Hi, we need a toy robot vacuum cleaner for next year's pretend-play range, for children of three to six. They've watched the real one go round the living room and want their own. It should drive about on a hard floor by itself, turn away when it runs into a wall or a chair leg, and really suck up little foam beads. The child should see the catch and be able to empty it. One big button on top starts and stops it, with a light and some sound. Our colours are white, turquoise and red.

Keep it under 190 mm across and 62 mm high on the floor, and under 400 g with batteries. It runs on three AA cells (4.5 V), draws about 3 W and should play for two hours on a set. I want at least 0.15 m/s on fresh cells, a cleaned strip of 50 mm and room for 75 ml of beads. It has to pass ASTM F963, including 133 N pressed on the top. Fingers mustn't reach the fan, and the batteries must need a tool. Whatever moves underneath needs protection in the box.

We'll sell 100,000 a year under our own brand and have them built under contract, at no more than 4.50 dollars each without cells. The factory is a plastic toy moulder with a hand assembly line. They can't do two-colour moulding and have no paint room, and the line works best when there are few kinds of screw to mix up.

**Design reasoning**

The toy has two jobs that fight over three AA cells: moving and sucking. At 3 W and 4.5 V it draws 0.67 A, so two hours take 1.3 Ah from each cell. That is near what an alkaline AA gives at this drain, so neither job can be wasteful. The loads are a toy of about 350 g rolling on a hard floor, a child who holds it back or shoves it along, and the 133 N press on the top.

**Turning away without a brain**

The usual way to steer is two driven wheels, a bumper switch and a controller. With the fan that makes three motors, and at 4.50 dollars I can't defend the third one or the electronics. I choose a bump-and-go turret instead. One motor turns a vertical spindle, and a bevel pair in a swivelling turret passes this to an axle with two wheels. While the wheels roll, the turret keeps its heading. When the body is blocked, the spindle carries the turret round until the wheels can roll away. No sensor is needed, and no wire crosses a moving joint.

I also look at driving the wheels from the fan's motor. The two axes are 116 mm apart, and a jammed wheel would slow the fan. Two motors of the common 130 size stay.

The bevel ratio decides whether the turret turns at all. The wheels have a radius of 8 mm and stand 12.5 mm from the turret's axis. If one wheel has all the grip, its push resists the swing with the axle's torque times 12.5/8. With equal gears that is 1.56 times the spindle's torque, and the turret locks. With 20 teeth on the spindle and 12 on the axle it is 0.6 × 1.56 = 0.94, which leaves 6% to swing the turret. The swivel's friction has to be set against that; if it takes too much, the spindle needs a larger pinion.

For 0.15 m/s, 16 mm wheels must turn at 179 rpm, so from 9,600 rpm the whole ratio may be 53 at most. A worm on a wheel of 24 teeth, then 12 to 36, gives 72 to the spindle and 43 to the axle. The wheels turn at 222 rpm, which is 0.19 m/s. Spur gears alone, at 3 to 1 a stage, would need four stages for the same 72.

With the centre of mass near the body's middle, the turret carries 3.4 N × 42/102 = 1.4 N. Dragging both wheels round at a friction of 0.7 takes 1.4 × 0.7 × 12.5 = 12 mN·m. The motor's rated 0.6 mN·m gives 0.6 × 72 × 0.35 = 15 mN·m at the spindle. That is enough, but not by much.

The worm can't be driven backwards, so a child who pushes the toy could break teeth. The output gear therefore runs loose on the spindle and drives it through four sprung acetal fingers, meant to slip at 50 mN·m. The stalled motor can give 88, so the clutch protects the gears from that as well.

**Suction in 55 mm of height**

A bin on top of the fan would be simple, but the beads would lie on the filter and choke it. I let the bin wrap round the fan. Air enters a floor slot 55 mm wide whose lip is 3.5 mm off the floor, rises in a flat duct and drops the beads in the bin. It then passes down through a mesh into the impeller and leaves by four arcs at the rear. The mesh lies 23.5 mm above the lowest part of the bin's floor, clear of the catch.

The fan's motor stands upright under the mesh and carries a 40 mm polypropylene impeller straight on its shaft. At 9,600 rpm its rim moves at 20 m/s, worth some 240 Pa (½ × 1.2 × 20²). The mesh has 0.9 mm holes and is the first finger guard, so I cement it under its ring for good. The price is that a torn mesh can't be changed; it is brushed clean in place.

Behind a torn mesh the blades would lie open through a hole of 29.6 mm. The shell therefore has a rigid grille moulded in right under the mesh: six spokes and a ring, 3.5 mm deep, with gaps of 4.5 mm, too narrow for a finger. A cup in its middle clears the impeller's hub by 1.1 mm, and the blades turn 2.2 mm below the bars. The grille covers 27% of the mesh, which costs some air.

**Laying it out**

From front to rear come turret, cells, duct, then bin and fan. The cells lie across the direction of travel in a bay 44.8 mm long. Lengthwise they would need 56.6 mm and make the body longer for no gain. Two plain idlers at X -42 carry the rear. All this fits in a body 170 mm across.

The 133 N is worst over the turret. It passes from the wheels through a small thrust shoulder into the gearbox case: 133 N on 13.3 mm² is 10 MPa. The case tries to lift off its three feet, and the nearest foot takes about 74 N. Its screw has roughly 4.6 mm of full thread in the boss, so the plastic there shears at 74/(π × 2.3 × 4.6) = 2.2 MPa. Ribs lead the load from the bearing into the case's walls.

**Colour by the piece**

At 100,000 a year nearly everything is injection moulded, mostly with walls of 1.2 to 1.6 mm and draft of 0.6 to 1 degree. Shell, base, lid and gearbox are ABS. The small gears are acetal and nylon, the turret is acetal, and the lens and the bin's window are smoked polycarbonate. Without two-colour moulding or paint, every colour has to be its own piece. To keep the count down, the six turquoise dots come as two strips of three, staked from inside. The red badge is trapped in a notch of the shell, and the soft tyres are stretched over hard wheels. The shell needs one slide, for the vents and that notch.

Nineteen tapping screws, all 2.3 × 8, hold the case, the drive, the fan, the idlers' hoods and the board. The only other screw is the M2.5 in the battery door, which stays captive and runs in a metal nut, because parents will use it often. The lid has no screw: two tongues in front and two snap hooks behind.

**Electrics**

The cheap latching switch under the button is rated for 0.1 A, so it only works the gate of a MOSFET that carries the current. Each motor has its own resettable fuse. One board holds switch, lamp and melody chip, and feeds a 27 mm speaker in the base. The leads have plugs with two, three or four pins. Only the two motors' plugs are alike, and the drive's lead is too short to reach the fan's socket.

**Building it**

Contacts, nut and speaker are staked into the base and the idlers fitted. The drive is built as a unit and screwed in from above, the fan unit from below. Then come board, plugs and button. The shell, with dots, lens and badge in it, is lowered on and held by six screws from below. Mesh and ring are cemented next, through the open bin, and lid, cells and door follow. For the box, a cap is pushed over the turret's collar. It stands 11.5 mm below the base and leaves the two idlers bare, so the toy is packed on a folded card insert, 15 mm high, that carries the base. Cap and nozzle sit closely in its holes, and the idlers hang in windows with 5 mm to spare all round. The model has the cap, but not the insert yet. For service, the six case screws free the shell and lay drive and board open.

**Check against the brief**

- Width: met, 170 mm of 190. Height: met, 55 mm of 62, over the largest dots.
- Mass: met, 348 g of 400 with cells, by estimate.
- Three AA cells: met. About 3 W: met by calculation, to be measured. Drive, fan and lamp take 0.3 + 0.37 + 0.02 = 0.69 A, or 3.1 W, and the sound up to 0.07 A more.
- Two hours: to be tested; there is little in hand. If they fall short, the fan needs a motor that draws less.
- Speed: met at 4.5 V, 0.19 m/s against 0.15. It falls as the cells tire.
- Turning away from walls: to be tested on several floors.
- Strip: the slot is 55 mm wide. Bead pickup over that width is to be tested.
- Bin: 75 ml not met yet. I estimate 90 ml up to the mesh, to be measured, but only some 20 ml below the duct's mouth, 7.5 mm above the bin's floor. Beads above that can run back out when the fan stops, so the mouth must be raised or get a light flap.
- Button, light, sound, visible catch and emptying: met. The bin is part of the shell, so the whole toy is tipped out.
- ASTM F963: to be tested. I estimate 29 MPa in the gearbox case at 133 N and local yield from about 200 N, so the toy is not made to be stood on.
- Fan out of reach: met by the 1.6 mm vents, the cemented mesh and, should the mesh tear, the grille under it with its 4.5 mm gaps. The strength of mesh and grille against a poking finger is to be tested. Battery door: met, it needs a screwdriver.
- Protection in the box: met for the turret by the cap, whose face clears the wheels by 3.1 mm; open for the two idlers until the card insert is drawn. They reach 7 mm below the base, so on it they would hang 15 - 7 = 8 mm above the box's floor.
- Colours, without paint or two-colour moulding: met. Few kinds of screw: met, two.
- 4.50 dollars: not costed. Parts, moulding and assembly must be priced before tools are ordered. The turret without controller, the common motors and the single board serve it.

Besides these open points, three weak spots remain. The clutch's slip torque depends on friction and must be measured. A stalled fan is sure to trip its fuse only on fresh cells. On tired cells its protection is missed. Its motor needs a thermal cut-out on the can. The rating has to be found by stalling it on half-spent cells, and the place and leads worked out for the type that this gives. And nothing stops the toy at the top of a staircase. So the box and the instructions carry a warning to parents: "Use on a level floor only. Keep away from stairs."

The model that follows has no cut-out yet. It must be in place before the toy is released.

design.py (build123d, millimetres) builds the pieces and their assembly, and ends with product, the parts list, where each made piece names the folder of its shop programs. Its other words: bodies: what moves as one, the first standing still; joins: how the copies of a body hold; joints: a tree, each at 0 in the pose drawn; after: joints that move first; holds_by: the pair that keeps a setting, or hand, or load; stops: copies that meet at the end of a range; couples: gears, screws, belts and cables; rolls: how it runs on the floor; cables: drawn only; order: each copy with the way it comes from, and how far; show: about six seconds of the product at work; comes_out: pulls right out; along: threaded on before the wire is fixed; beside: lies by the product; limbs: a latch, tab or flap that bends as part of its piece; yearly: how many are made in a year; spec: the ratings, loads, sizes and flows of such a product; turn: leaves its place by turning; drives: what moves each axis. Part 1 of 3:

FILE: design.py
"""Toy robot vacuum cleaner: bump-and-go turret, suction fan, lamp and sound on three AA cells."""
import math
from functools import cache

from build123d import *


# Moulding
WALL, THIN = 1.6, 1.2
DRAFT, FINE_DRAFT, SHUT_OFF = 1, 0.6, 3  # the last where the mould's steel shuts on steel
GAP = 0.2  # between mouldings that slip together
RUN = 0.15  # play of a steel shaft, on the diameter, and other close gaps
KNURL_TIGHT = 0.02  # a bore under its shaft, whose cross knurl adds 0.1
LEAD_IN = 0.3

# Screws: one size of tapping screw throughout
SCREW_D, SCREW_L, SCREW_HEAD_D = 2.3, 8, 4.4
PILOT_D, CLEAR_D, BOSS_D = 1.8, 2.7, 4.6
FOOT_D, SPIGOT = 7.4, 1
STUD_D, STUD_HEAD_D, STUD_HEAD_H = 2, 3.4, 0.8  # heat stakes

# Body
BODY_R = 85
BASE_Z, SEAM_Z, TOP_Z = 7, 10, 54
FLOOR_Z, CEILING_Z = BASE_Z + WALL, TOP_Z - WALL
BEVEL, LIP_H = 3, 2
GATE_D, GATE_PIP_D, GATE_DEPTH = 4.8, 2.8, 0.4
CASE_SCREW_R, CASE_SCREW_ANGLES = 77, (33, -33, 110, -110)  # second pair
TOWER_Z, TOWER_BORE = 42, 5.6  # height
REAR_SCREW_X, REAR_SCREW_Y, REAR_TOWER_Z = -64, 29.5, 16  # a third pair, into bosses under the bin

# Button, channel, lens and dots
BUTTON_X, BUTTON_D, BUTTON_HOLE_D = 29.5, 31.4, 32
BUTTON_TOP_Z, BUTTON_CROWN_D, BUTTON_STEP, BUTTON_TRAVEL = 55.1, 26, 0.2, 2.5
SLEEVE_Z, BUTTON_FLANGE_D, BUTTON_SLACK = 47.5, 35, 0.4  # the slack lets the switch come right up
BUTTON_Z = SLEEVE_Z - BUTTON_SLACK - THIN
LEG_R, LEG_ANGLE, LEG_D, LEG_Z = 15.9, 75, 3, 28.5  # two legs guide the button, and fit one way round only
GUIDE_D, GUIDE_BORE, GUIDE_DRAFT = 5.6, 3.5, 1.5  # the base's tubes, which touch only the legs' tips
CHANNEL_W, CHANNEL_DEPTH, CHANNEL_BLEND = 15, 2.5, 1.2
CHANNEL_Z = TOP_Z - CHANNEL_DEPTH
LENS_X, LENS_L, LENS_W, LENS_RISE = 63.5, 24, 5.4, 1.2
LENS_FLANGE, LENS_STUD_Y = (27, 16), 5.4
DOT_R, DOTS = 71, ((44, 13.4), (60.3, 10.8), (74.4, 8))  # bearing and diameter of each
DOT_RISE = 0.1  # of the diameter
STRIP_W, STRIP_ENDS, STRIP_STUD_ANGLES = 16, (40, 76.5), (36.6, 52.7, 80)  # no dot overhangs the studs

# D outlines: x of the front edge, then each arc's radius and the bearing of the normal at its end
LID = (-4.2, ((460, 4), (54, 30), (22, 100), (42, 135)))
BIN = (-9.3, ((455, 4), (49, 30), (17, 100), (34, 135)))
WINDOW = (-20.4, ((300, 5), (10.5, 115), (34, 160)))

# Lid and window
LID_T, LID_GAP, LEDGE_Z = 1.5, 0.25, 51
LID_UNDER_Z = TOP_Z - LID_T
LID_SWING, LID_LIFT, LATCH_SWING = 85, 30, 5.5
NOTCH_W, NOTCH_DEPTH, GRIP_W = 60, 1.5, 28
DIMPLE_X, DIMPLE_D = -78, 10
TONGUE_ANGLE, TONGUE_W, TONGUE_REACH, TONGUE_CATCH_Z, TONGUE_Z = 20, 7.5, 1.5, 50.2, 47.8
HOOK_ANGLE, HOOK_W, HOOK_T, HOOK_BARB, HOOK_CATCH_Z = 149, 7, 1, 0.75, 44.5  # so that ABS bears the bend
HOOK_POINT, HOOK_MOUTH = 0.45, 1.3  # a hook's tip lies inside the lid's edge and its slot's mouth outside, as the tip swings out by 1
WINDOW_T, WINDOW_Z, WINDOW_LEDGE = 1.5, 52.7, 1.6
CLIP_ANGLES, CLIP_W, CLIP_T, CLIP_BARB, CLIP_CATCH_Z = (4.4, -4.4, 144, -144), 6, 1.1, 0.55, 48.3

# Bin, duct and filter
BIN_FLOOR_Z, BIN_DISH_R, BIN_DRAFT = 24, 450, 1.5
DUCT_X, DUCT_L, DUCT_W, DUCT_TOP_Z, SHELF_Z = -16.6, 55, 6.5, 31.5, 28.5
NOZZLE_Z, DUCT_SOCKET_H = 3.5, 3
FAN_X, PLATFORM_D, PLATFORM_Z = -56, 54, 44.5
NECK_D, NECK_BORE, NECK_H = 32, 29.6, 3
MESH_T, MESH_PITCH, MESH_HOLE = 0.2, 1.2, 0.9
RING_D, RING_TOP_Z, RING_PIN_D, RING_PIN_Z, RING_PIN_ANGLE = 36.5, 49, 2, 52.2, 45
RING_BORE = NECK_D + 2 * MESH_T + 0.1
RING_KEY_D, RING_KEY_H = 1.4, 0.5  # the pins end in dimples of the platform, which keep them clear of the window's frame
EXHAUST_W = 42.8
GRILLE_Z, GRILLE_ROOF_Z, GRILLE_BAR, GRILLE_CUP_R, GRILLE_SPOKES = 44, 46.1, 1, 4.8, 6  # under the mesh, with a cup over the impeller's hub

# Vents, badge and label
VENT_Z, VENT_RADII, VENT_SWEEP, VENT_W = 8.2, (25, 29, 33, 37), 62, 1.6
BADGE_R, BADGE_TOP_Z = 36.5, 26.1
EAR_Y, EAR_Z, EAR_R = 20, 19.5, 8.3
BADGE_TAB_Y, BADGE_TAB, BADGE_RIB_Y = 27.5, (10, 12), 12
LABEL_W, LABEL_H, LABEL_R, LABEL_T = 48, 8.8, 4, 0.3
LABEL_SEAT_R, LABEL_MARGIN = BODY_R - LABEL_T - 0.05, 0.3

# Battery bay for three IEC LR6 (AA) cells
CELL_D, CELL_L, CELL_PITCH, CELL_Z = 14.3, 50.3, 14.8, 16.2
BAY_X, BAY_L, BAY_W, BAY_ROOF_Z, BAY_WALL, BAY_CORNER = 15.4, 44.8, 56.6, 23.8, 1.4, 3
DOOR_L, DOOR_W = 47.2, 59
DOOR_EAR_Y, DOOR_EAR_D, DOOR_CUP_D, DOOR_CUP_Z = 35.3, 11, 8.4, 10.8
DOOR_SCREW_D, DOOR_SCREW_L, DOOR_HEAD_D, DOOR_HEAD_Z = 2.5, 6, 5, 9.4  # ISO 7045 M2.5
NUT_AF, NUT_H, NUT_Z, RETAINER_T = 5, 2, 13.2, 0.5  # ISO 4032 M2.5
NUT_RIM_D, NUT_RIM_BORE, NUT_LIP_BORE, STAKED_LIP_T = 7.8, 6.2, 4, 0.6  # the rim as moulded, and the lip that it is staked to
DOOR_TONGUE_W, DOOR_TONGUE_REACH = 8, 2.2
CONTACT_W, CONTACT_H, CONTACT_T, CONTACT_R, CONTACT_BARB = 9, 12.6, 0.4, 0.5, 0.16
SLOT_LIP, STAKE_H, STAKE_STOCK = 1.7, 0.6, 0.25  # each lip of a contact's slot is moulded longer by the stock, and melted into a ledge under the plate
BUMP_D, BUMP_H, BUMP_Y = 2.2, 0.6, CELL_Z - BAY_ROOF_Z  # a cell's shortest pip, 1 mm, reaches it, its flat end doesn't
TAIL_W, TAIL_L, TAIL_HOLE = 2.8, 6, 1.2
TAIL_HOLE_Y = TAIL_L - TAIL_W / 2
SPRING_D, SPRING_WIRE, SPRING_COILS, SPRING_FREE = 4.8, 0.5, 4, 8.5
SPRING_FITTED = BAY_W - 2 * CONTACT_T - BUMP_H - CELL_L

# Turret
TURRET_X, TURRET_D, TURRET_Z = 60, 36, 2
OPENING_D, COLLAR_D, COLLAR_Z = 38, 41.2, 4
CAP_D, CAP_H, CAP_HOLE = 44, 11.5, 26
CAP_PLAY, CAP_GRIP = 0.3, 0.2  # a side: the cap's play round the collar, and its ribs' grip on it
CAP_RIBS, CAP_RIB_W, CAP_LEAD_IN = 4, 0.8, 0.6
WHEEL_D, WHEEL_W, TRACK = 16, 4, 25
RIM_D, RIM_BEAD, TYRE_STRETCH = 11.2, 0.5, 0.3  # the tyre is stretched over the wheel's bead
AXLE_Z, AXLE_D, AXLE_L, SHAFT_D, POINT = WHEEL_D / 2, 2.5, 27, 2, 0.3
CHEEK_Y, CHEEK_T, CUTOUT_L = 9.3, 1.4, 19.6
LATCH_X, LATCH_W, LATCH_T, LATCH_Z, LATCH_BARB = 8.3, 4.6, 1.1, 4.3, 0.8
LATCH_WINDOW_X, LATCH_WINDOW = 8.1, (5.4, 6.8)
DOWEL_XY, DOWEL_D, DOWEL_BOSS_D = 6.5, 2.4, 4  # the boss clears the crown gear
TURRET_BODY_L, TURRET_ROOF_Z = 25, 15.3
THRUST_D, THRUST_Z, JOURNAL_D, JOURNAL_Z = 7.4, 17.1, 5.4, 24

# Gearing: 72 to 1 from motor to spindle, 43 to 1 to the axle; teeth and plain bearings run in a grease that ABS bears
# The pinion is larger than the crown gear, so that the spindle swings a blocked turret even if one wheel has all the grip.
MODULE, BEVEL_MODULE, PRESSURE_ANGLE, BACKLASH, SHIFT = 0.5, 0.6, 20, 0.14, 0.25  # the shift goes to the smaller gear of a pair
WORM_D, WORM_L, WORM_START = 5, 9, 4
WHEEL_TEETH, STEP_TEETH, OUTPUT_TEETH, PINION_TEETH, CROWN_TEETH = 24, 12, 36, 20, 12
BOX_RATIO = WHEEL_TEETH * OUTPUT_TEETH / STEP_TEETH
HUB_D, GEAR_Z, GEAR_FACE, GEAR_WEB, GEAR_HUB_H, STEP_FACE = 4.4, 24.2, 3.4, 1.3, 3.2, 5.1
PINION_TOE, PINION_BACK, CROWN_TOE, CROWN_BACK, CROWN_WEB_D, CROWN_WEB_END = 2.5, 4.4, 3.9, 6.7, 8.6, 7.5  # from the cones' apex
CROWN_SEAT = 2.9  # the crown gear's bore grips the axle from here outward
SPINDLE_Z, SPINDLE_L, GEAR_PIN_L = AXLE_Z + PINION_TOE, 23, 14
STEP_ANGLE = 262
STEP_PHASE = STEP_ANGLE - 180 + 180 / STEP_TEETH

# Slip clutch in the output gear, heights from the gear's underside
FINGERS, FINGER_R, FINGER_W, FINGER_T, FINGER_ROOT, CLUTCH_ROOF, CLUTCH_TOP = 4, 4.4, 3.6, 0.9, 8.2, 9.3, 11
NOTCHES, POCKET_R, NOSE_R, NOSE_W, NOSE_H, NOSE_ANGLE = 12, 5.5, 5.9, 2, 1.4, 35
CLUTCH_CORNER = FINGER_R - FINGER_W / 2 - GAP
CLUTCH_SLIP = 0.05  # N m; swinging the blocked turret takes 0.012

# Motors: 130 can, to the sizes of the FA-130
MOTOR_D, MOTOR_FLATS, MOTOR_L = 20.1, 15.1, 25
MOTOR_NOSE, MOTOR_TAIL, MOTOR_SHAFT_L, ROTOR_L = (6.15, 1.7), (10, 2.3), 9.5, 38
TAB_X, TAB_Z, TAB = 4, -23, (2, 3.5, 0.3)
MOTOR_RPM, MOTOR_RATED, MOTOR_STALL, GEARING_EFFICIENCY = 9600, 0.0006, 0.0035, 0.35  # N m at 4.5 V

# Gearbox, about the turret's axis
BOX_Z, BOX_WALL, SPLIT_Z, BOX_ROOF_Z = 19.6, 1.4, 31, 35.2
BOX_FLOOR_Z, GEAR_ROOM, MOTOR_ROOM_R = BOX_Z + BOX_WALL, 10.2, MOTOR_D / 2 + 0.1
BOX_FEET, BOX_SCREWS = ((4, 24), (13, -26), (-23.5, -35)), ((-8, 15.2), (2.6, -31))
BOX_ROOTS = ((2, 6), (4, -14), (-12, -35), (-8, -31))  # where the arms of the feet and of the right boss start
BOX_RIBS, BOX_RIB_T, BOX_RIB_Z, ARM_RIB_Z = 6, 1.1, 23.8, 25

# Fan
IMPELLER_D, IMPELLER_Z, IMPELLER_RIM_Z, BLADE_TOP_Z, IMPELLER_HUB_Z = 40, 37.9, 33.4, 41.8, 45
BLADES, BLADE_T, BLADE_ROOT_R, BLADE_SWEEP = 9, 1.1, 13.5, 28
IMPELLER_HUB_D, IMPELLER_STEP_D, IMPELLER_FLAT_R = 5, 11, 12.6
DECK_Z, DECK_T, FAN_FOOT_Y, FAN_TOWER_Z = 28, 1.4, 18.5, 20.5
SCROLL = (((0.3, 0.6), 22.7, -130), ((-0.5, 0.6), 23.5, 0))  # centre, radius and first bearing of each arc
SCROLL_SWEEP, SCROLL_T = 130, 1
LOW_BOSS_Z = FLOOR_Z + 7
FAN_SEAT_Z, SHAFT_RELIEF_D = 7.2, 3.2
FAN_MOTOR_Z = FAN_SEAT_Z + MOTOR_TAIL[1] + MOTOR_L
SHAFT_RELIEF_Z = FAN_MOTOR_Z + MOTOR_SHAFT_L - ROTOR_L - 0.5

# Idlers
IDLER_X, IDLER_Y, IDLER_D, IDLER_W, IDLER_HUB_W, IDLER_PIN_L = -42, 50, 20, 6, 6.6, 12
WELL_L, WELL_W, WELL_WALL, IDLER_SCREW_X = 22, 7.6, 1.4, 14.3

# Board, about the switch; speaker and wires
BOARD_Z, BOARD_T = 37.9, 1.6
BOARD_REAR, BOARD_FRONT, BOARD_W, BOARD_ARM_W, BOARD_ARM_END, BOARD_CORNER = -28, 8.5, 48, 9, 38.5, 1.5
BOARD_SCREW_Y, BOARD_REST = 10, (-21.5, 9)
SWITCH, SWITCH_PITCH, SWITCH_ROWS, SWITCH_HOLE, STEM = 8.5, 2.5, 5.4, 0.9, (3, 2, 5.5)
LED_X, LED_STAND, LED_PITCH, LED_HOLE = LENS_X - BUTTON_X, 1.5, 2.54, 0.9
SOCKET, SOCKET_BACK, SOCKET_PITCH, SOCKET_HOLE = (3.9, 7.6, 4.8), 1.35, 2, 0.75  # JST PH, side entry; widths are for one pin
PLUG, PLUG_GRIP, PLUG_TIGHT = (2.6, 4.8, 3.4), 2, 0.04
SOCKET_Y = BOARD_W / 2 - SOCKET[1] + SOCKET_BACK
# Sockets: x, side and pins, of which the outer two are wired. Only the motors' plugs are alike, and the drive's lead can't reach the fan's socket.
SOCKETS = {"drive": (-14, -1, 2), "fan": (-23.5, 1, 2), "speaker": (-22.5, -1, 3), "battery": (-14, 1, 4)}
SPEAKER_AT, SPEAKER_D, SPEAKER_Z, SPEAKER_RIM, SPEAKER_PAD = (-2, -56), 27, 9.6, 2.4, (3, 9.5)
SPEAKER_RING_D, SPEAKER_RING_BORE, SPEAKER_LIP_BORE = 30, 28, 25  # the rim that is staked over the speaker
WIRE_D, WIRE_FORK = 1.2, (-28, 38)


def way(angle, length=1):
    return Vector(math.cos(math.radians(angle)), math.sin(math.radians(angle))) * length


def lean(height, draft=DRAFT):
    return height * math.tan(math.radians(draft))


def wall_r(z):
    """The shell's outer radius at a height."""
    return BODY_R - lean(z - SEAM_Z)


STEP_AT = way(STEP_ANGLE, MODULE * (STEP_TEETH + OUTPUT_TEETH) / 2)
WORM_X = STEP_AT.X - (MODULE * WHEEL_TEETH + WORM_D) / 2
MOTOR_Y = STEP_AT.Y - WORM_START - WORM_L / 2
CASE_SCREWS = [way(angle, CASE_SCREW_R) for angle in CASE_SCREW_ANGLES]
REAR_SCREWS = [Vector(REAR_SCREW_X, side * REAR_SCREW_Y) for side in (1, -1)]
LEGS = [way(side * LEG_ANGLE, LEG_R) for side in (1, -1)]
STRIP_STUDS = [way(angle, DOT_R) for angle in STRIP_STUD_ANGLES]
CELL_XS = [BAY_X + k * CELL_PITCH for k in (-1, 0, 1)]
# Contact plates: x, side and width
LINKS = [(BAY_X - side * CELL_PITCH / 2, side, CONTACT_W + CELL_PITCH) for side in (1, -1)]
TERMINALS = [(BAY_X + side * CELL_PITCH, side, CONTACT_W) for side in (1, -1)]


# Features that the mouldings share

def polygon(corners):
    """A polygon; a third number rounds that corner."""
    with BuildSketch() as shape:
        Polygon(*[corner[:2] for corner in corners], align=None)
        for x, y, *radius in corners:
            if radius:
                fillet(shape.vertices().sort_by_distance((x, y))[0], radius[0])
    return shape.sketch


def turned(profile, mode=Mode.ADD):
    """Revolves corners (r, z) about Z."""
    add(revolve(Plane.XZ * polygon(profile), Axis.Z, mode=Mode.PRIVATE), mode=mode)


def drafted(sketch, z0, z1, draft=FINE_DRAFT, mode=Mode.ADD):
    """Extrudes a sketch from height z0 to z1, narrowing by the draft on its way."""
    neutral = Plane((0, 0, z0), z_dir=(0, 0, z1 - z0))
    solids = [Solid.extrude(Pos(0, 0, z0) * face, (0, 0, z1 - z0)) for face in sketch.faces()]
    if draft:
        solids = [s.draft([f for f in s.faces() if abs(f.normal_at().Z) < 0.5], neutral, draft) for s in solids]
    add(solids, mode=mode)


def block(length, width, z0, z1, radius=0, draft=FINE_DRAFT, mode=Mode.ADD):
    with BuildSketch() as plan:
        RectangleRounded(length, width, radius) if radius else Rectangle(length, width)
    drafted(plan.sketch, z0, z1, draft, mode)


def peg(d, z0, z1, draft=FINE_DRAFT, mode=Mode.ADD):
    turned([(0, z0), (d / 2, z0), (d / 2 - lean(abs(z1 - z0), draft), z1), (0, z1)], mode)


def bore(d, mouth, end, draft=0):
    """A hole with a lead-in at its mouth."""
    inward = math.copysign(LEAD_IN, end - mouth)
    turned([(0, mouth), (d / 2 + LEAD_IN, mouth), (d / 2, mouth + inward), (d / 2 - lean(abs(end - mouth), draft), end), (0, end)], Mode.SUBTRACT)


def prism(plane, corners, width, mode=Mode.ADD):
    """Extrudes corners that lie in a plane to both sides of it."""
    add(extrude(plane * polygon(corners), width / 2, both=True, mode=Mode.PRIVATE), mode=mode)


def boss(root, tip):
    """A boss for a tapping screw, cored down to its root."""
    peg(BOSS_D, tip, root + math.copysign(0.5, root - tip), -FINE_DRAFT)
    bore(PILOT_D, tip, root, FINE_DRAFT)


def foot_hole(seat):
    """The socket that centres a foot on its boss, and the screw's hole."""
    bore(BOSS_D + GAP, seat - SPIGOT, seat)
    peg(CLEAR_D, seat - SPIGOT, seat + WALL, 0, Mode.SUBTRACT)


def tower(seat, play=GAP):
    """A hollow tower of the base, with a socket for a boss; its screw goes in from below."""
    peg(FOOT_D, seat + SPIGOT, FLOOR_Z, -FINE_DRAFT)
    peg(TOWER_BORE, BASE_Z, seat - WALL, mode=Mode.SUBTRACT)
    bore(BOSS_D + play, seat + SPIGOT, seat)
    peg(CLEAR_D + play - GAP, seat - WALL, seat, 0, Mode.SUBTRACT)


def arcs_of(outline):
    """Centre, radius and the normal's first and last bearing for each arc of a D outline's left half."""
    front, bends = outline
    point, first, arcs = Vector(front, 0), 0, []
    for radius, last in (*bends, (None, 180)):
        radius = radius or point.Y / way(first).Y
        centre = point - way(first, radius)
        arcs.append((centre, radius, first, last))
        point, first = centre + way(last, radius), last
    return arcs


def d_shape(outline, grow=0):
    nose, *sides, tail = arcs_of(outline)
    with BuildSketch() as shape:
        with BuildLine():
            CenterArc(nose[0], nose[1] + grow, -nose[3], 2 * nose[3])
            CenterArc(tail[0], tail[1] + grow, tail[2], 2 * (180 - tail[2]))
            for centre, radius, first, last in sides:
                CenterArc(centre, radius + grow, first, last - first)
                CenterArc((centre.X, -centre.Y), radius + grow, -last, last - first)
        make_face()
    return shape.sketch


def on_edge(outline, angle):
    """The place on a D outline whose outward normal, its X, has that bearing."""
    centre, radius = next(arc[:2] for arc in arcs_of(outline) if abs(angle) <= arc[3])
    point = centre + way(abs(angle), radius)
    return Pos(point.X, math.copysign(point.Y, angle)) * Rot(0, 0, angle)


def slot(length, width, rotation=0):
    with BuildSketch() as shape:
        SlotOverall(length, width, rotation)
    return shape.sketch


def duct_shape(grow=0):
    return Pos(DUCT_X, 0) * slot(DUCT_L + 2 * grow, DUCT_W + 2 * grow, 90)


def motor_shape(grow=0):
    with BuildSketch() as shape:
        Circle(MOTOR_D / 2 + grow)
        Rectangle(2 * MOTOR_D, MOTOR_FLATS + 2 * grow, mode=Mode.INTERSECT)
    return shape.sketch


def badge_shape(grow=0, bottom=SEAM_Z):
    """The two-eared head, in the YZ plane."""
    with BuildSketch(Plane.YZ) as shape:
        with Locations((0, BADGE_TOP_Z - BADGE_R)):
            Circle(BADGE_R + grow)
        with Locations((EAR_Y, EAR_Z), (-EAR_Y, EAR_Z)):
            Circle(EAR_R + grow)
        with Locations((0, bottom)):
            Rectangle(4 * BADGE_R, BADGE_R, align=(Align.CENTER, Align.MIN), mode=Mode.INTERSECT)
    return shape.sketch


def label_shape(grow=0, below=0):
    """The label's outline, upright on y = 0; its sides lean in by 2 degrees."""
    half, top = LABEL_W / 2 + grow, LABEL_H + grow
    with BuildSketch() as shape:
        Polygon((-half, -below), (half, -below), (half - lean(top + below, 2), top), (lean(top + below, 2) - half, top), align=None)
        fillet(shape.vertices().group_by(Axis.Y)[-1], LABEL_R + grow)
    return shape.sketch


def wall_band(inner, outer, z0, z1, mode=Mode.ADD):
    """A ring that lies between two depths under the shell's outer face."""
    turned([(wall_r(z0) - inner, z0), (wall_r(z0) - outer, z0), (wall_r(z1) - outer, z1), (wall_r(z1) - inner, z1)], mode)


def barb_back(root, catch, barb, ramp=0):
    """A snap hook's outer face (x, z), from its root down to the barb; ramp slopes the barb, so that it lets go."""
    return [(0.02, root), (0.02 + lean(root - catch, FINE_DRAFT), catch), (barb, catch - ramp)]


def hook(back, width, thickness, inset=0):
    """A snap hook that hangs down, with its barb toward +X; its tip is drawn back by the inset."""
    root, (barb, point) = back[0][1], back[-1]
    tip = point - 2.2
    with BuildPart() as part:
        prism(Plane.XZ, [(-thickness - lean(root - tip), root), *back, (barb, point - 0.4), (-inset, tip), (0.1 - thickness, tip)], 2 * width)
        block(4 * thickness + 2, width, root, tip, draft=SHUT_OFF, mode=Mode.INTERSECT)
    return part.part


TONGUES, HOOKS = ([on_edge(LID, side * angle) for side in (1, -1)] for angle in (TONGUE_ANGLE, HOOK_ANGLE))
CLIPS = [on_edge(WINDOW, angle) for angle in CLIP_ANGLES]
TONGUE_BACK = [(0.02, LID_UNDER_Z + 0.5), (0.02, TONGUE_CATCH_Z), (TONGUE_REACH, TONGUE_Z + 0.7)]
HOOK_BACK = barb_back(LID_UNDER_Z + 0.5, HOOK_CATCH_Z + 0.15, HOOK_BARB, 0.7)
CLIP_BACK = barb_back(WINDOW_Z + 0.4, CLIP_CATCH_Z - 0.05, CLIP_BARB)


# Shell

@cache
def shell_room():
    """The hollow under the shell, round the bin, the duct and the button's channel."""
    tray_z, chamber_z, mitre = LEDGE_Z - WALL, PLATFORM_Z - WALL, lean(WALL, 22.5)
    with BuildPart() as bin_body:
        drafted(d_shape(BIN, WALL), LEDGE_Z, BIN_FLOOR_Z - 2 * WALL, BIN_DRAFT)
        with Locations((FAN_X, 0, BIN_FLOOR_Z + BIN_DISH_R)):
            Cylinder(BIN_DISH_R + WALL, 2 * BODY_R, rotation=(0, 90, 180), mode=Mode.INTERSECT)
    with BuildPart() as room:
        knee = TOP_Z - BEVEL - mitre
        turned([(0, BASE_Z), (wall_r(BASE_Z) - WALL, BASE_Z), (wall_r(knee) - WALL, knee), (wall_r(TOP_Z - BEVEL) - BEVEL - mitre, CEILING_Z), (0, CEILING_Z)])
        # Tray under the lid, joined to the wall where the two come close
        drafted(d_shape(LID, LID_GAP + WALL), tray_z, TOP_Z, -DRAFT, Mode.SUBTRACT)
        with Locations((-BODY_R, 0)):
            block(36, 116, tray_z, TOP_Z, draft=-DRAFT, mode=Mode.SUBTRACT)
        add(bin_body.part, mode=Mode.SUBTRACT)
        with Locations(*[place * Pos(LID_GAP + 0.6, 0) for place in HOOKS]):
            block(1.6, HOOK_W, HOOK_CATCH_Z, LEDGE_Z, draft=-FINE_DRAFT, mode=Mode.SUBTRACT)
        # Fan chamber, open to the vents between two ribs
        with Locations((FAN_X, 0)):
            peg(RING_D + 1 + 2 * WALL, chamber_z - 1, LEDGE_Z, -DRAFT, Mode.SUBTRACT)
        with Locations(*[(-75, side * (EXHAUST_W / 2 + 1.1)) for side in (1, -1)]):
            block(11.6, WALL, LEDGE_Z, DECK_Z + GAP, mode=Mode.SUBTRACT)
        with Locations((FAN_X, 0)):
            peg(PLATFORM_D - 2 * WALL, chamber_z, SEAM_Z, -DRAFT)
            with Locations((-11, 0)):
                block(22, EXHAUST_W, chamber_z, SEAM_Z, draft=-FINE_DRAFT)
        # Duct, with its shelf cored from below
        with Locations((DUCT_X + DUCT_W / 2 + 1.3 + 3, 0)):
            block(6, DUCT_L - 1, SHELF_Z - WALL, SEAM_Z, draft=-FINE_DRAFT)
        drafted(duct_shape(WALL), SHELF_Z - 1, SEAM_Z - 1, mode=Mode.SUBTRACT)
        # Channel and button sleeve
        half, drop = CHANNEL_W / 2 + mitre, CHANNEL_DEPTH + 1
        prism(Plane.YZ.offset(BUTTON_X + 30), [(-half, CHANNEL_Z - WALL), (half, CHANNEL_Z - WALL), (half + drop, CEILING_Z + 1), (-half - drop, CEILING_Z + 1)], 60, Mode.SUBTRACT)
        sleeve = BUTTON_HOLE_D / 2 + 1.4
        with Locations((BUTTON_X, 0)):
            turned([(0, SLEEVE_Z), (sleeve, SLEEVE_Z), (sleeve + 0.1, CHANNEL_Z - 0.8), (sleeve + 2.9, CEILING_Z + 1), (0, CEILING_Z + 1)], Mode.SUBTRACT)
        # Ribs that tie the screw bosses to the wall
        with Locations(*[Rot(0, 0, angle) * Pos(CASE_SCREW_R + 4.5, 0) for angle in CASE_SCREW_ANGLES]):
            block(6, 1, TOWER_Z + 3, TOP_Z, draft=-FINE_DRAFT, mode=Mode.SUBTRACT)
    return room.part


@cache
def bin_hollow():
    """The dust bin, round its platform and the duct's mouth."""
    mouth_l, rear = DUCT_L + 0.4, DUCT_X - DUCT_W / 2 - GAP
    neck_top = PLATFORM_Z + NECK_H
    with BuildPart() as mouth:
        with Locations((rear - 1.3 + 10, 0)):
            block(20, mouth_l + 2.6, DUCT_TOP_Z, BIN_FLOOR_Z - 1, 4.8, -DRAFT)
        with Locations((rear + 15, 0)):
            block(30, mouth_l, SHELF_Z, DUCT_TOP_Z, 3.4, -DRAFT, Mode.SUBTRACT)
    with BuildPart() as hollow:
        drafted(d_shape(BIN), LEDGE_Z, BIN_FLOOR_Z - WALL, BIN_DRAFT)
        with Locations((FAN_X, 0, BIN_FLOOR_Z + BIN_DISH_R)):
            Cylinder(BIN_DISH_R, 2 * BODY_R, rotation=(0, 90, 180), mode=Mode.INTERSECT)
        add(mouth.part, mode=Mode.SUBTRACT)
        with Locations((FAN_X, 0)):
            peg(RING_D + 1, PLATFORM_Z - 1, LEDGE_Z, -DRAFT)
            turned([(0, SEAM_Z), (PLATFORM_D / 2 + lean(PLATFORM_Z - SEAM_Z), SEAM_Z), (PLATFORM_D / 2, PLATFORM_Z, 0.8), (NECK_D / 2, PLATFORM_Z),
                    (NECK_D / 2, neck_top, LEAD_IN), (0, neck_top)], Mode.SUBTRACT)
            with Locations((-20, 0)):
                block(16, EXHAUST_W + 2 * WALL, PLATFORM_Z, SEAM_Z, draft=-DRAFT, mode=Mode.SUBTRACT)
    return hollow.part


@cache
def tongue_slots():
    """The slots for the lid's tongues, which reach in under the shell's top."""
    places = [place * Pos(-0.1, 0) for place in TONGUES]
    with BuildPart() as slots:
        with Locations(*places):
            block(6, TONGUE_W + 1.6, TONGUE_CATCH_Z, LEDGE_Z, draft=-DRAFT)
        drafted(d_shape(LID, LID_GAP), LEDGE_Z, TONGUE_CATCH_Z, DRAFT, Mode.INTERSECT)
        with Locations(*places):
            block(6, TONGUE_W + 1.6, TONGUE_CATCH_Z, TONGUE_Z, draft=-DRAFT)
    return slots.part


@cache
def hook_slots():
    """The slots for the lid's hooks; a chamfer catches the hook's tip, and the outer face leads the barb down to its catch."""
    with BuildPart() as slots:
        with Locations(*[place * Pos(LID_GAP - 1.25, 0) for place in HOOKS]):
            block(2.5, HOOK_W + 1, HOOK_CATCH_Z, TOP_Z + 1, draft=-SHUT_OFF)
        with Locations(*HOOKS):
            prism(Plane.XZ, [(0, TOP_Z - 2), (HOOK_MOUTH - lean(2, 30), TOP_Z - 2), (HOOK_MOUTH + lean(1, 30), TOP_Z + 1), (0, TOP_Z + 1)], HOOK_W + 1)
    return slots.part


@cache
def label_notch():
    """The notch in the shell's front that takes the base's tab."""
    with BuildPart() as notch:
        extrude(Plane.YZ * Pos(0, SEAM_Z, BODY_R + 1) * label_shape(LABEL_MARGIN + RUN, 1), 8, dir=(-1, 0, 0))
    return notch.part


@cache
def make_shell(staked=True):
    with BuildPart() as shell:
        knee = wall_r(TOP_Z - BEVEL)
        turned([(0, SEAM_Z), (BODY_R, SEAM_Z), (knee, TOP_Z - BEVEL, 1.5), (knee - BEVEL, TOP_Z, 1), (0, TOP_Z)])
        add(shell_room(), mode=Mode.SUBTRACT)
        # Lid recess, finger dimple, bin, fan inlet and duct
        drafted(d_shape(LID, LID_GAP), LEDGE_Z, TOP_Z + 1, -DRAFT, Mode.SUBTRACT)
        with Locations((DIMPLE_X, 0)):
            turned([(0, LEDGE_Z + GAP), (DIMPLE_D / 4, LEDGE_Z + GAP), (DIMPLE_D / 2 + 1, TOP_Z + 1), (0, TOP_Z + 1)], Mode.SUBTRACT)
        add(bin_hollow(), mode=Mode.SUBTRACT)
        with Locations((FAN_X, 0)):
            peg(NECK_BORE, PLATFORM_Z + NECK_H, PLATFORM_Z - 2 * WALL, -DRAFT, Mode.SUBTRACT)
            # Grille that keeps fingers from the impeller if the mesh tears: spokes, ring and cup
            mouth, ring, bar, cup = PLATFORM_Z + NECK_H, (GRILLE_CUP_R + NECK_BORE / 2) / 2, GRILLE_BAR / 2, GRILLE_CUP_R - THIN
            slope = lean(mouth - GRILLE_Z, FINE_DRAFT)
            with PolarLocations(ring, GRILLE_SPOKES):
                block(NECK_BORE / 2 - GRILLE_CUP_R + THIN, GRILLE_BAR, mouth, GRILLE_Z)
            turned([(ring - bar, mouth), (ring + bar, mouth), (ring + bar - slope, GRILLE_Z), (ring - bar + slope, GRILLE_Z)])
            turned([(0, mouth), (GRILLE_CUP_R, mouth), (GRILLE_CUP_R - slope, GRILLE_Z), (cup + slope, GRILLE_Z), (cup, GRILLE_ROOF_Z), (0, GRILLE_ROOF_Z)])
            with PolarLocations(RING_D / 2, 4, RING_PIN_ANGLE):
                peg(RING_KEY_D + 2 * GAP, PLATFORM_Z, PLATFORM_Z - RING_KEY_H - 0.1, 10, Mode.SUBTRACT)
        drafted(duct_shape(), SHELF_Z, BASE_Z, -FINE_DRAFT, Mode.SUBTRACT)
        # Slots for the lid's tongues and hooks
        add(tongue_slots(), mode=Mode.SUBTRACT)
        add(hook_slots(), mode=Mode.SUBTRACT)
        # Button recess, channel, lens slot, dot holes and the gate's dimple
        half, hole, brim = CHANNEL_W / 2, BUTTON_HOLE_D / 2, TOP_Z + 0.02
        bank = [(CHANNEL_DEPTH, brim, CHANNEL_BLEND), (CHANNEL_DEPTH + 1, brim), (CHANNEL_DEPTH + 1, TOP_Z + 1)]
        side = [(half, CHANNEL_Z, CHANNEL_BLEND)] + [(half + out, *rest) for out, *rest in bank]
        prism(Plane.YZ.offset(BUTTON_X + 30), side + [(-y, *rest) for y, *rest in reversed(side)], 60, Mode.SUBTRACT)
        with Locations((BUTTON_X, 0)):
            turned([(0, SLEEVE_Z), (hole + LEAD_IN, SLEEVE_Z), (hole + 0.05, SLEEVE_Z + LEAD_IN), (hole, CHANNEL_Z - 0.1),
                    *[(hole + 0.1 + out, *rest) for out, *rest in bank], (0, TOP_Z + 1)], Mode.SUBTRACT)
        with Locations((LENS_X, 0)):
            drafted(slot(LENS_L, LENS_W), CHANNEL_Z, SLEEVE_Z, -DRAFT, Mode.SUBTRACT)
        for angle, d in DOTS:
            with Locations(way(angle, DOT_R), way(-angle, DOT_R)):
                peg(d, TOP_Z, CEILING_Z, -DRAFT, Mode.SUBTRACT)
        turned([(GATE_PIP_D / 2, TOP_Z), (GATE_PIP_D / 2 + GAP, TOP_Z - GATE_DEPTH), (GATE_D / 2 - GAP, TOP_Z - GATE_DEPTH), (GATE_D / 2, TOP_Z)], Mode.SUBTRACT)
        # Vents, and the notches for badge and label
        with BuildSketch(Plane.YZ.offset(-BODY_R)) as vents:
            for radius in VENT_RADII:
                SlotArc(Edge.make_circle(radius, Plane((0, VENT_Z)), 90 - VENT_SWEEP / 2, 90 + VENT_SWEEP / 2), VENT_W)
        extrude(vents.sketch, 6.5, dir=(1, 0, 0), mode=Mode.SUBTRACT)
        extrude(Pos(-BODY_R, 0) * badge_shape(GAP / 2, BASE_Z), 10, dir=(1, 0, 0), mode=Mode.SUBTRACT)
        add(label_notch(), mode=Mode.SUBTRACT)
        # Screw bosses, and the studs that are staked over lens and dots
        with Locations(*CASE_SCREWS):
            boss(CEILING_Z, TOWER_Z)
        with Locations(*REAR_SCREWS):
            boss(BIN_FLOOR_Z - WALL + REAR_SCREW_Y ** 2 / (2 * BIN_DISH_R) - GAP, REAR_TOWER_Z)
        studs = [(p.X, side * p.Y, CEILING_Z) for p in STRIP_STUDS for side in (1, -1)] + [(LENS_X, side * LENS_STUD_Y, CHANNEL_Z - WALL) for side in (1, -1)]
        with Locations(*studs):
            peg(STUD_D, 0, -THIN - (STUD_HEAD_H if staked else STUD_HEAD_H * (STUD_HEAD_D / STUD_D) ** 2), 0)
            if staked:
                peg(STUD_HEAD_D, -THIN, -THIN - STUD_HEAD_H, 0)
    return shell.part


def dome(d, rise, z, bottom, mode=Mode.ADD):
    """A round plug from bottom up to z, with a spherical crown."""
    with BuildSketch(Plane.XZ) as section:
        with BuildLine():
            Polyline((0, z + rise), (0, bottom), (d / 2 + lean(z - bottom), bottom), (d / 2, z))
            TangentArc((0, z + rise), (d / 2, z), tangent=(1, 0))
        make_face()
    add(revolve(section.sketch, Axis.Z, mode=Mode.PRIVATE), mode=mode)


@cache
def make_left_dots():
    under = CEILING_Z - THIN
    with BuildPart() as strip:
        with BuildSketch() as plan:  # the strip that joins the dots
            SlotArc(Edge.make_circle(DOT_R, Plane.XY, *STRIP_ENDS), STRIP_W)
        drafted(plan.sketch, under, CEILING_Z, DRAFT)
        for angle, d in DOTS:
            with Locations(way(angle, DOT_R)):
                dome(d - 1.5 * GAP, d * DOT_RISE, TOP_Z - 0.1, CEILING_Z)
                dome(d - 1.5 * GAP - 2 * THIN, d * DOT_RISE * 0.6, CEILING_Z + 0.6, under, Mode.SUBTRACT)
        with Locations(*STRIP_STUDS):
            bore(STUD_D + GAP, CEILING_Z, under)
    return strip.part


@cache
def make_right_dots():
    with BuildPart() as strip:
        add(mirror(make_left_dots(), Plane.XZ, mode=Mode.PRIVATE))
    return strip.part


@cache
def make_lens():
    seat, top = CHANNEL_Z - WALL, CHANNEL_Z + LENS_RISE
    with BuildPart() as lens:
        drafted(slot(LENS_L - GAP, LENS_W - GAP), seat, top, DRAFT)
        fillet(lens.edges().group_by(Axis.Z)[-1], 1.9)
        block(*LENS_FLANGE, seat - THIN, seat, 3, DRAFT)
        drafted(slot(LENS_L - GAP - 2.6, LENS_W - GAP - 2.6), seat - THIN, top - 1.4, 2, Mode.SUBTRACT)
        with Locations((0, LENS_STUD_Y), (0, -LENS_STUD_Y)):
            bore(STUD_D + GAP, seat, seat - THIN)
    return lens.part


@cache
def make_button():
    r, crown, flange_top, shoulder = BUTTON_D / 2, BUTTON_CROWN_D / 2, BUTTON_Z + THIN, BUTTON_TOP_Z - 1.4
    stem_top, step = BUTTON_TOP_Z - WALL, (crown + BUTTON_STEP, shoulder - BUTTON_STEP)
    with BuildPart() as button:
        with BuildSketch(Plane.XZ) as section:
            with BuildLine():
                TangentArc((0, BUTTON_TOP_Z), (crown, shoulder), tangent=(1, 0))
                Line((crown, shoulder), step)
                TangentArc(step, (r - 0.1, CHANNEL_Z + 0.4), tangent=(1, -0.1))
                Polyline((r - 0.1, CHANNEL_Z + 0.4), (r, flange_top), (BUTTON_FLANGE_D / 2, flange_top), (BUTTON_FLANGE_D / 2, BUTTON_Z), (r - 1.4, BUTTON_Z),
                         (r - WALL, CHANNEL_Z - 0.3), (crown, shoulder - WALL))
                TangentArc((0, stem_top), (crown, shoulder - WALL), tangent=(1, 0))
                Line((0, stem_top), (0, BUTTON_TOP_Z))
            make_face()
        revolve(section.sketch, Axis.Z)
        # A flat bears on the switch's stem; legs and skirt, 23 apart, take the tilt of a press at the edge
        peg(2 * STEM[0], stem_top, stem_top - 1, -45, Mode.SUBTRACT)
        with Locations(*LEGS):
            tip = LEG_D / 2 - lean(BUTTON_Z - LEG_Z, FINE_DRAFT)
            turned([(0, BUTTON_Z), (LEG_D / 2, BUTTON_Z), (tip, LEG_Z, 0.5), (0, LEG_Z)])
    return button.part


@cache
def make_badge():
    with BuildPart() as tabs:  # they lie behind the shell's wall
        wall_band(WALL + 1.3, WALL + 0.02, SEAM_Z, TOP_Z)
        with BuildSketch(Plane.YZ) as plan:
            with Locations(*[(side * BADGE_TAB_Y, SEAM_Z + LIP_H + 0.4) for side in (1, -1)]):
                RectangleRounded(*BADGE_TAB, 1, align=(Align.CENTER, Align.MIN))
        extrude(plan.sketch, BODY_R + 1, dir=(-1, 0, 0), mode=Mode.INTERSECT)
    with BuildPart() as badge:
        wall_band(WALL + 0.1, 0, BASE_Z, TOP_Z)
        extrude(badge_shape(), BODY_R + 1, dir=(-1, 0, 0), mode=Mode.INTERSECT)
        add(tabs.part)
    return badge.part


@cache
def make_label():
    """A film that is wrapped round the base's tab; its origin lies on its back, amid its lower edge."""
    with BuildPart() as label:
        with Locations((0, 0, -LABEL_SEAT_R)):
            Cylinder(LABEL_SEAT_R + LABEL_T, 4 * LABEL_H, rotation=(90, 0, 0))
            Cylinder(LABEL_SEAT_R, 4 * LABEL_H, rotation=(90, 0, 0), mode=Mode.SUBTRACT)
        extrude(label_shape(), LABEL_H, both=True, mode=Mode.INTERSECT)
    return label.part


# Lid and filter

def lid_shape(grow=0):
    """The lid's outline, set back at the rear for a fingernail."""
    with BuildSketch() as shape:
        add(d_shape(LID, grow))
        with Locations((-BODY_R, 0)):
            Rectangle(40, NOTCH_W - 2 * grow, mode=Mode.SUBTRACT)
        add(d_shape(LID, grow - NOTCH_DEPTH))
    return shape.sketch


@cache
def make_lid():
    under, frame_z, rib_r = LID_UNDER_Z, WINDOW_Z - 1.4, RING_D / 2 + 1.8
    with BuildPart() as tongue:
        prism(Plane.XZ, [(-THIN - GAP, under + 0.5), *TONGUE_BACK, (TONGUE_REACH, TONGUE_Z), (0, TONGUE_Z), (-1, TONGUE_Z + 1.5)], 2 * TONGUE_W)
        block(8, TONGUE_W, under + 0.5, TONGUE_Z, draft=SHUT_OFF, mode=Mode.INTERSECT)
    latch = hook(HOOK_BACK, HOOK_W, HOOK_T, HOOK_POINT)
    with BuildPart() as lid:
        drafted(lid_shape(), LEDGE_Z, TOP_Z, 0)
        chamfer(lid.edges().group_by(Axis.Z)[-1], LEAD_IN)
        drafted(lid_shape(-THIN), LEDGE_Z, under, 0, Mode.SUBTRACT)
        # The rim steps in round the filter, which leaves a grip under the lid's edge
        with BuildSketch() as bay:
            with Locations((FAN_X - rib_r - 0.5, 0)):
                Rectangle(12, GRIP_W + 2 * THIN)
            with Locations((FAN_X, 0)):
                Circle(rib_r, mode=Mode.SUBTRACT)
            add(d_shape(LID, -NOTCH_DEPTH - 0.5), mode=Mode.INTERSECT)
        drafted(bay.sketch, LEDGE_Z, under, 0)
        with BuildSketch() as grip:
            with Locations((FAN_X - rib_r - 2.3, 0)):
                Rectangle(13, GRIP_W)
            with Locations((FAN_X, 0)):
                Circle(rib_r + THIN, mode=Mode.SUBTRACT)
        drafted(grip.sketch, LEDGE_Z, under, 0, Mode.SUBTRACT)
        with Locations(*HOOKS):
            block(6, HOOK_W + 2.6, under, LEDGE_Z, draft=-DRAFT, mode=Mode.SUBTRACT)
        # Window frame, with a lug for each of the window's clips
        drafted(d_shape(WINDOW, WALL), frame_z, under, 0)
        with Locations(*[place * Pos(0.6, 0) for place in CLIPS]):
            block(1.4, CLIP_W + 0.6, CLIP_CATCH_Z, under, draft=-FINE_DRAFT)
        drafted(d_shape(WINDOW, RUN), WINDOW_Z, TOP_Z, -DRAFT, Mode.SUBTRACT)
        drafted(d_shape(WINDOW, -WINDOW_LEDGE), frame_z, WINDOW_Z, 0, Mode.SUBTRACT)
        with Locations(*[place * Pos(RUN - 1.5, 0) for place in CLIPS]):
            block(3, CLIP_W + 1, WINDOW_Z, CLIP_CATCH_Z - 1, draft=-FINE_DRAFT, mode=Mode.SUBTRACT)
            block(3, CLIP_W + 1, WINDOW_Z, TOP_Z, draft=-SHUT_OFF, mode=Mode.SUBTRACT)
        with Locations(*TONGUES):
            add(tongue.part)
        with Locations(*HOOKS):
            add(latch)
    return lid.part


@cache
def make_window():
    clip = hook(CLIP_BACK, CLIP_W, CLIP_T)
    with BuildPart() as window:
        drafted(d_shape(WINDOW), WINDOW_Z, WINDOW_Z + WINDOW_T, 0)
        fillet(window.edges().group_by(Axis.Z)[-1], 0.5)
        with Locations(*CLIPS):
            add(clip)
    return window.part


@cache
def make_filter_ring():
    """Draws the mesh tight over the neck, and is cemented there for good: the mesh is the fan's first finger guard, before the shell's grille."""
    seat, lip, r, bottom = RING_BORE / 2, NECK_D / 2, RING_D / 2, PLATFORM_Z
    lip_z = PLATFORM_Z + NECK_H + MESH_T
    with BuildPart() as ring:
        turned([(seat + LEAD_IN, bottom), (r, bottom), (r - 0.1, RING_TOP_Z, 0.5), (lip, RING_TOP_Z), (lip - 0.1, lip_z), (seat, lip_z), (seat, bottom + LEAD_IN)])
        with PolarLocations(r, 4, RING_PIN_ANGLE):
            turned([(0, bottom), (RING_PIN_D / 2 + 0.15, bottom), (RING_PIN_D / 2, RING_PIN_Z, 0.4), (0, RING_PIN_Z)])
            peg(RING_KEY_D, bottom, bottom - RING_KEY_H, 10)
    return ring.part


@cache
def make_mesh():
    """A disc of woven nylon as fitted, its edge folded down between neck and ring and cemented there."""
    top, r, count = PLATFORM_Z + NECK_H, (RING_BORE - 0.05) / 2, round(NECK_BORE / MESH_PITCH)
    places = [p for p in GridLocations(MESH_PITCH, MESH_PITCH, count, count).local_locations if p.position.length < NECK_BORE / 2]
    weave = Face(Wire.make_circle(r), [place * Wire.make_rect(MESH_HOLE, MESH_HOLE) for place in places])
    with BuildPart() as mesh:
        turned([(r - MESH_T, PLATFORM_Z + GAP), (r, PLATFORM_Z + GAP), (r, top), (r - MESH_T, top)])
        extrude(Pos(0, 0, top) * weave, MESH_T, dir=(0, 0, 1), clean=False)
    return mesh.part


# Base

def door_shape(grow=0):
    with BuildSketch() as shape:
        RectangleRounded(DOOR_L + 2 * grow, DOOR_W + 2 * grow, 0.8 + grow)
        with Locations((0, DOOR_EAR_Y - DOOR_EAR_D / 2)):
            SlotOverall(2 * (DOOR_EAR_D + grow), DOOR_EAR_D + 2 * grow, 90)
    return shape.sketch


@cache
def bay_hollow(staked):
    """The cells' room about its middle, with a T slot for each contact plate and the two ledges that are staked under it"""
    plate_z = BAY_ROOF_Z - CONTACT_H
    with BuildPart() as hollow:
        block(BAY_L, BAY_W, BAY_ROOF_Z, FLOOR_Z, draft=-FINE_DRAFT)
        fillet(hollow.edges().group_by(Axis.Z)[-1].filter_by(Axis.Y), BAY_CORNER)
        with Locations((CELL_PITCH / 2, 0), (-CELL_PITCH / 2, 0)):
            block(1.1, BAY_W - 16, BAY_ROOF_Z - 4.5, BAY_ROOF_Z, draft=-DRAFT, mode=Mode.SUBTRACT)
        for x, side, width in LINKS + TERMINALS:
            with Locations(Pos(x - BAY_X, side * BAY_W / 2) * Rot(0, 0, 90 - 90 * side)):
                block(width + 2.6, 3.2, BAY_ROOF_Z, plate_z - STAKE_H - (0 if staked else STAKE_STOCK), mode=Mode.SUBTRACT)
                with Locations((0, -(CONTACT_T + 0.05) / 2)):
                    block(width + GAP, CONTACT_T + 0.05, BAY_ROOF_Z, plate_z if staked else FLOOR_Z, draft=-FINE_DRAFT)
                with Locations((0, -1)):
                    block(width - 2 * SLOT_LIP, 2, BAY_ROOF_Z, FLOOR_Z, draft=-FINE_DRAFT)
    return hollow.part

@cache
def door_windows():
    """The windows under the bay's end wall that take the door's tongues"""
    with BuildPart() as windows:
        with Locations(*[(BAY_X + side * CELL_PITCH / 2, 1 - DOOR_W / 2) for side in (1, -1)]):
            block(DOOR_TONGUE_W + 0.6, 3.4, FLOOR_Z + WALL + 0.1, BASE_Z - 1, draft=-SHUT_OFF)
    return windows.part


def staked_rim(d, moulded_bore, lip_bore, z, staked):
    """A thin rim as moulded, or the lip of the same volume that a hot tool rolls it to."""
    inner = lip_bore if staked else moulded_bore
    height = STAKED_LIP_T * (d ** 2 - lip_bore ** 2) / (d ** 2 - inner ** 2)
    out = 0 if staked else lean(height / 2)
    turned([(inner / 2 - out, z), (d / 2 + out, z), (d / 2 - out, z + height), (inner / 2 + out, z + height)])


@cache
def make_base(staked=True):
    ledge_z, roof_z, lip_r, nut_top = FLOOR_Z + WALL, BAY_ROOF_Z + BAY_WALL, BODY_R - WALL - GAP, NUT_Z + NUT_H
    with BuildPart() as tab:
        turned([(lip_r - GAP, SEAM_Z - 1), (LABEL_SEAT_R + lean(1), SEAM_Z - 1), (LABEL_SEAT_R - lean(12), SEAM_Z + 12), (lip_r, SEAM_Z + 12)])
        extrude(Plane.YZ * Pos(0, SEAM_Z) * label_shape(LABEL_MARGIN, 1), BODY_R + 1, dir=(1, 0, 0), mode=Mode.INTERSECT)
    with BuildPart() as bay:
        block(BAY_L + 2 * BAY_WALL, BAY_W + 2 * BAY_WALL, roof_z, FLOOR_Z, draft=-FINE_DRAFT)
        fillet(bay.edges().group_by(Axis.Z)[-1].filter_by(Axis.Y), BAY_CORNER + BAY_WALL)
    with BuildPart() as base:
        turned([(0, BASE_Z), (BODY_R - 0.1, BASE_Z, 1), (BODY_R, SEAM_Z), (lip_r, SEAM_Z), (lip_r - 0.05, SEAM_Z + LIP_H - LEAD_IN), (lip_r - LEAD_IN, SEAM_Z + LIP_H),
                (lip_r - THIN + 0.1, SEAM_Z + LIP_H), (lip_r - THIN, FLOOR_Z, 0.5), (0, FLOOR_Z)])
        add(tab.part)
        # Battery bay, door ledge and nut boss
        with Locations((BAY_X, 0)):
            add(bay.part)
            drafted(door_shape(GAP + WALL), FLOOR_Z, ledge_z, 0)
            with Locations((0, DOOR_EAR_Y)):
                peg(DOOR_CUP_D + 2 * GAP + 2 * BAY_WALL, FLOOR_Z, DOOR_CUP_Z + WALL, DRAFT)
                peg(NUT_RIM_D + 2 * GAP, DOOR_CUP_Z + WALL, nut_top, DRAFT)
                staked_rim(NUT_RIM_D, NUT_RIM_BORE, NUT_LIP_BORE, nut_top, staked)
        # Turret collar and suction nozzle
        with Locations((TURRET_X, 0)):
            turned([(0, COLLAR_Z), (COLLAR_D / 2, COLLAR_Z, 0.5), (COLLAR_D / 2 + lean(ledge_z - COLLAR_Z, FINE_DRAFT), ledge_z), (0, ledge_z)])
            peg(OPENING_D, ledge_z, COLLAR_Z, -FINE_DRAFT, Mode.SUBTRACT)
        drafted(duct_shape(2 * WALL + GAP), FLOOR_Z, SEAM_Z + DUCT_SOCKET_H, DRAFT)
        drafted(duct_shape(WALL + GAP), BASE_Z, NOZZLE_Z, DRAFT)
        drafted(duct_shape(WALL + 0.05), SEAM_Z - GAP, SEAM_Z + DUCT_SOCKET_H, -3, Mode.SUBTRACT)
        drafted(duct_shape(GAP), SEAM_Z - GAP, NOZZLE_Z, -2, Mode.SUBTRACT)
        with Locations((BAY_X, 0)):
            drafted(door_shape(GAP), BASE_Z, FLOOR_Z, 0, Mode.SUBTRACT)
            add(bay_hollow(staked), mode=Mode.SUBTRACT)
            with Locations((0, DOOR_EAR_Y)):
                peg(DOOR_CUP_D + 2 * GAP, DOOR_CUP_Z, BASE_Z, -3, Mode.SUBTRACT)
                peg(DOOR_HEAD_D + 0.4, DOOR_CUP_Z, DOOR_CUP_Z + RETAINER_T + GAP, 0, Mode.SUBTRACT)
                peg(DOOR_SCREW_D + 0.4, DOOR_CUP_Z, NUT_Z, 0, Mode.SUBTRACT)
                with BuildSketch() as hexagon:
                    RegularPolygon((NUT_AF + GAP) / 2, 6, major_radius=False)
                drafted(hexagon.sketch, NUT_Z, nut_top, 0, Mode.SUBTRACT)
        add(door_windows(), mode=Mode.SUBTRACT)
        with Locations(*[(BAY_X + side * CELL_PITCH / 2, -DOOR_W / 2 - 2.4) for side in (1, -1)]):
            block(DOOR_TONGUE_W + 0.6, 4, FLOOR_Z, ledge_z, draft=-SHUT_OFF, mode=Mode.SUBTRACT)
        with Locations(*[(x, side * (BAY_W / 2 - 0.5)) for x, side, _ in TERMINALS]):
            block(TAIL_W + 0.4, 1, BAY_ROOF_Z, roof_z, draft=0, mode=Mode.SUBTRACT)
        # Towers for the screws of the case and of the fan
        with Locations(*[Rot(0, 0, angle) * Pos(CASE_SCREW_R + 4.2, 0) for angle in CASE_SCREW_ANGLES]):
            block(2.8, 1.4, FLOOR_Z - 0.5, SEAM_Z + LIP_H - LEAD_IN)
        with Locations(*CASE_SCREWS):
            tower(TOWER_Z)
        with Locations(*REAR_SCREWS):
            tower(REAR_TOWER_Z, 3 * GAP)
        with Locations((FAN_X, FAN_FOOT_Y), (FAN_X, -FAN_FOOT_Y)):
            tower(FAN_TOWER_Z)
        # Idler wells with a cradle for the pin
        with Locations((IDLER_X, IDLER_Y), (IDLER_X, -IDLER_Y)):
            block(WELL_L + 2 * WELL_WALL, WELL_W + 2 * WELL_WALL, LOW_BOSS_Z, FLOOR_Z, 2, -FINE_DRAFT)
            block(SHAFT_D + 2 * WELL_WALL, IDLER_PIN_L + 2 * WELL_WALL, LOW_BOSS_Z, FLOOR_Z, 1, -FINE_DRAFT)
            with Locations((IDLER_SCREW_X, 0), (-IDLER_SCREW_X, 0)):
                boss(FLOOR_Z, LOW_BOSS_Z)
            block(WELL_L, WELL_W, LOW_BOSS_Z, BASE_Z, 0.8, mode=Mode.SUBTRACT)
            block(SHAFT_D + 0.05, IDLER_PIN_L + GAP, (IDLER_D - SHAFT_D) / 2, LOW_BOSS_Z, draft=-FINE_DRAFT, mode=Mode.SUBTRACT)
        # Bosses for gearbox and board, guides for the button, seats for the fan motor's tail and the speaker
        with Locations(*[(TURRET_X + x, y) for x, y in BOX_FEET]):
            boss(FLOOR_Z, BOX_Z)
        with Locations((FAN_X, 0)):
            seat_r, relief_r = MOTOR_TAIL[0] / 2 + GAP + THIN, SHAFT_RELIEF_D / 2 + THIN
            turned([(0, SHAFT_RELIEF_Z - THIN), (relief_r - GAP, SHAFT_RELIEF_Z - THIN, 0.8), (relief_r + GAP, FAN_SEAT_Z - THIN), (seat_r - 0.5, FAN_SEAT_Z - THIN, 1),
                    (seat_r + 0.5, BASE_Z), (0, BASE_Z)])
            bore(MOTOR_TAIL[0] + 2 * GAP, FLOOR_Z, FAN_SEAT_Z)
            peg(SHAFT_RELIEF_D, FAN_SEAT_Z, SHAFT_RELIEF_Z, 3, Mode.SUBTRACT)
        with Locations(*[Pos(BUTTON_X, 0) * Pos(at) for at in LEGS]):
            peg(GUIDE_D, BOARD_Z, roof_z - 1, -FINE_DRAFT)
            bore(GUIDE_BORE, BOARD_Z, roof_z, GUIDE_DRAFT)
        with Locations(*[(BUTTON_X, side * BOARD_SCREW_Y) for side in (1, -1)]):
            boss(roof_z, BOARD_Z)
        with Locations(*[(BUTTON_X + BOARD_REST[0], side * BOARD_REST[1]) for side in (1, -1)]):
            peg(3.2, BOARD_Z, roof_z, -FINE_DRAFT)
            turned([(0, BOARD_Z), (0.9, BOARD_Z), (0.9, BOARD_Z + BOARD_T), (0.6, BOARD_Z + BOARD_T + 0.6), (0, BOARD_Z + BOARD_T + 0.6)])
        with Locations(SPEAKER_AT):
            peg(SPEAKER_RING_D + 2 * GAP, FLOOR_Z, SPEAKER_Z + SPEAKER_RIM, DRAFT)
            bore(SPEAKER_D + GAP, SPEAKER_Z + SPEAKER_RIM, SPEAKER_Z)
            peg(SPEAKER_D - 2, FLOOR_Z, SPEAKER_Z, 0, Mode.SUBTRACT)
            staked_rim(SPEAKER_RING_D, SPEAKER_RING_BORE, SPEAKER_LIP_BORE, SPEAKER_Z + SPEAKER_RIM, staked)
            with PolarLocations(6, 6):
                peg(2, BASE_Z, FLOOR_Z, 0, Mode.SUBTRACT)
        # A pit for the badge's gate mark, ribs behind the badge, and a fork for the fan's wires
        with Locations((-lip_r - 0.5, 0)):
            block(1, 5, SEAM_Z, SEAM_Z - 0.5, draft=0, mode=Mode.SUBTRACT)
        with Locations(*[Rot(0, 0, side * math.degrees(BADGE_RIB_Y / BODY_R)) * Pos(2.5 + 0.05 - lip_r, 0) for side in (1, -1)]):
            block(5, 1.6, FLOOR_Z - 0.5, BADGE_TOP_Z - 3, draft=DRAFT)
        with Locations(*[(WIRE_FORK[0], WIRE_FORK[1] + side * (WIRE_D + THIN)) for side in (1, -1)]):
            peg(2, LOW_BOSS_Z, FLOOR_Z, -DRAFT)
    return base.part


@cache
def make_battery_door():
    with BuildPart() as door:
        drafted(door_shape(), BASE_Z, FLOOR_Z, 0)
        with Locations((0, DOOR_EAR_Y)):
            peg(DOOR_CUP_D, FLOOR_Z, DOOR_CUP_Z, 3)
            peg(DOOR_HEAD_D + 0.6, BASE_Z, DOOR_HEAD_Z, DRAFT, Mode.SUBTRACT)
            peg(DOOR_SCREW_D + 0.4, DOOR_HEAD_Z, DOOR_CUP_Z, 0, Mode.SUBTRACT)
        edge, top = -DOOR_W / 2, FLOOR_Z + 1.3
        with Locations((CELL_PITCH / 2, 0), (-CELL_PITCH / 2, 0)):  # tongues, and ribs between the cells
            prism(Plane.YZ, [(edge + 3, FLOOR_Z), (edge + 2, top), (edge - DOOR_TONGUE_REACH, top), (edge - DOOR_TONGUE_REACH, FLOOR_Z + LEAD_IN),
                             (edge - 1.5, FLOOR_Z + 0.05), (edge, FLOOR_Z + 0.05), (edge, FLOOR_Z)], DOOR_TONGUE_W)
            block(1.1, BAY_W - 16, FLOOR_Z, FLOOR_Z + 2.5, draft=DRAFT)
    return door.part


def contact_shape(width, tail=False):
    """A rigid contact plate with its upper edge on y = 0; a barb on each side holds it until it is staked"""
    half = width / 2
    side = [(half, -CONTACT_H), (half, -3), (half + CONTACT_BARB, -2.8), (half + CONTACT_BARB, -1.6), (half - GAP, 0)]
    side += [(TAIL_W / 2, 0), (TAIL_W / 2, TAIL_L)] if tail else []
    return side + [(-x, y) for x, y in reversed(side)]


def bump():
    """Embosses a contact plate where a cell's pip meets it, or a spring stands round it."""
    top = BUMP_D / 2
    for z, mode in ((CONTACT_T, Mode.ADD), (0, Mode.SUBTRACT)):
        turned([(0, z), (top + BUMP_H, z), (top, z + BUMP_H), (0, z + BUMP_H)], mode)
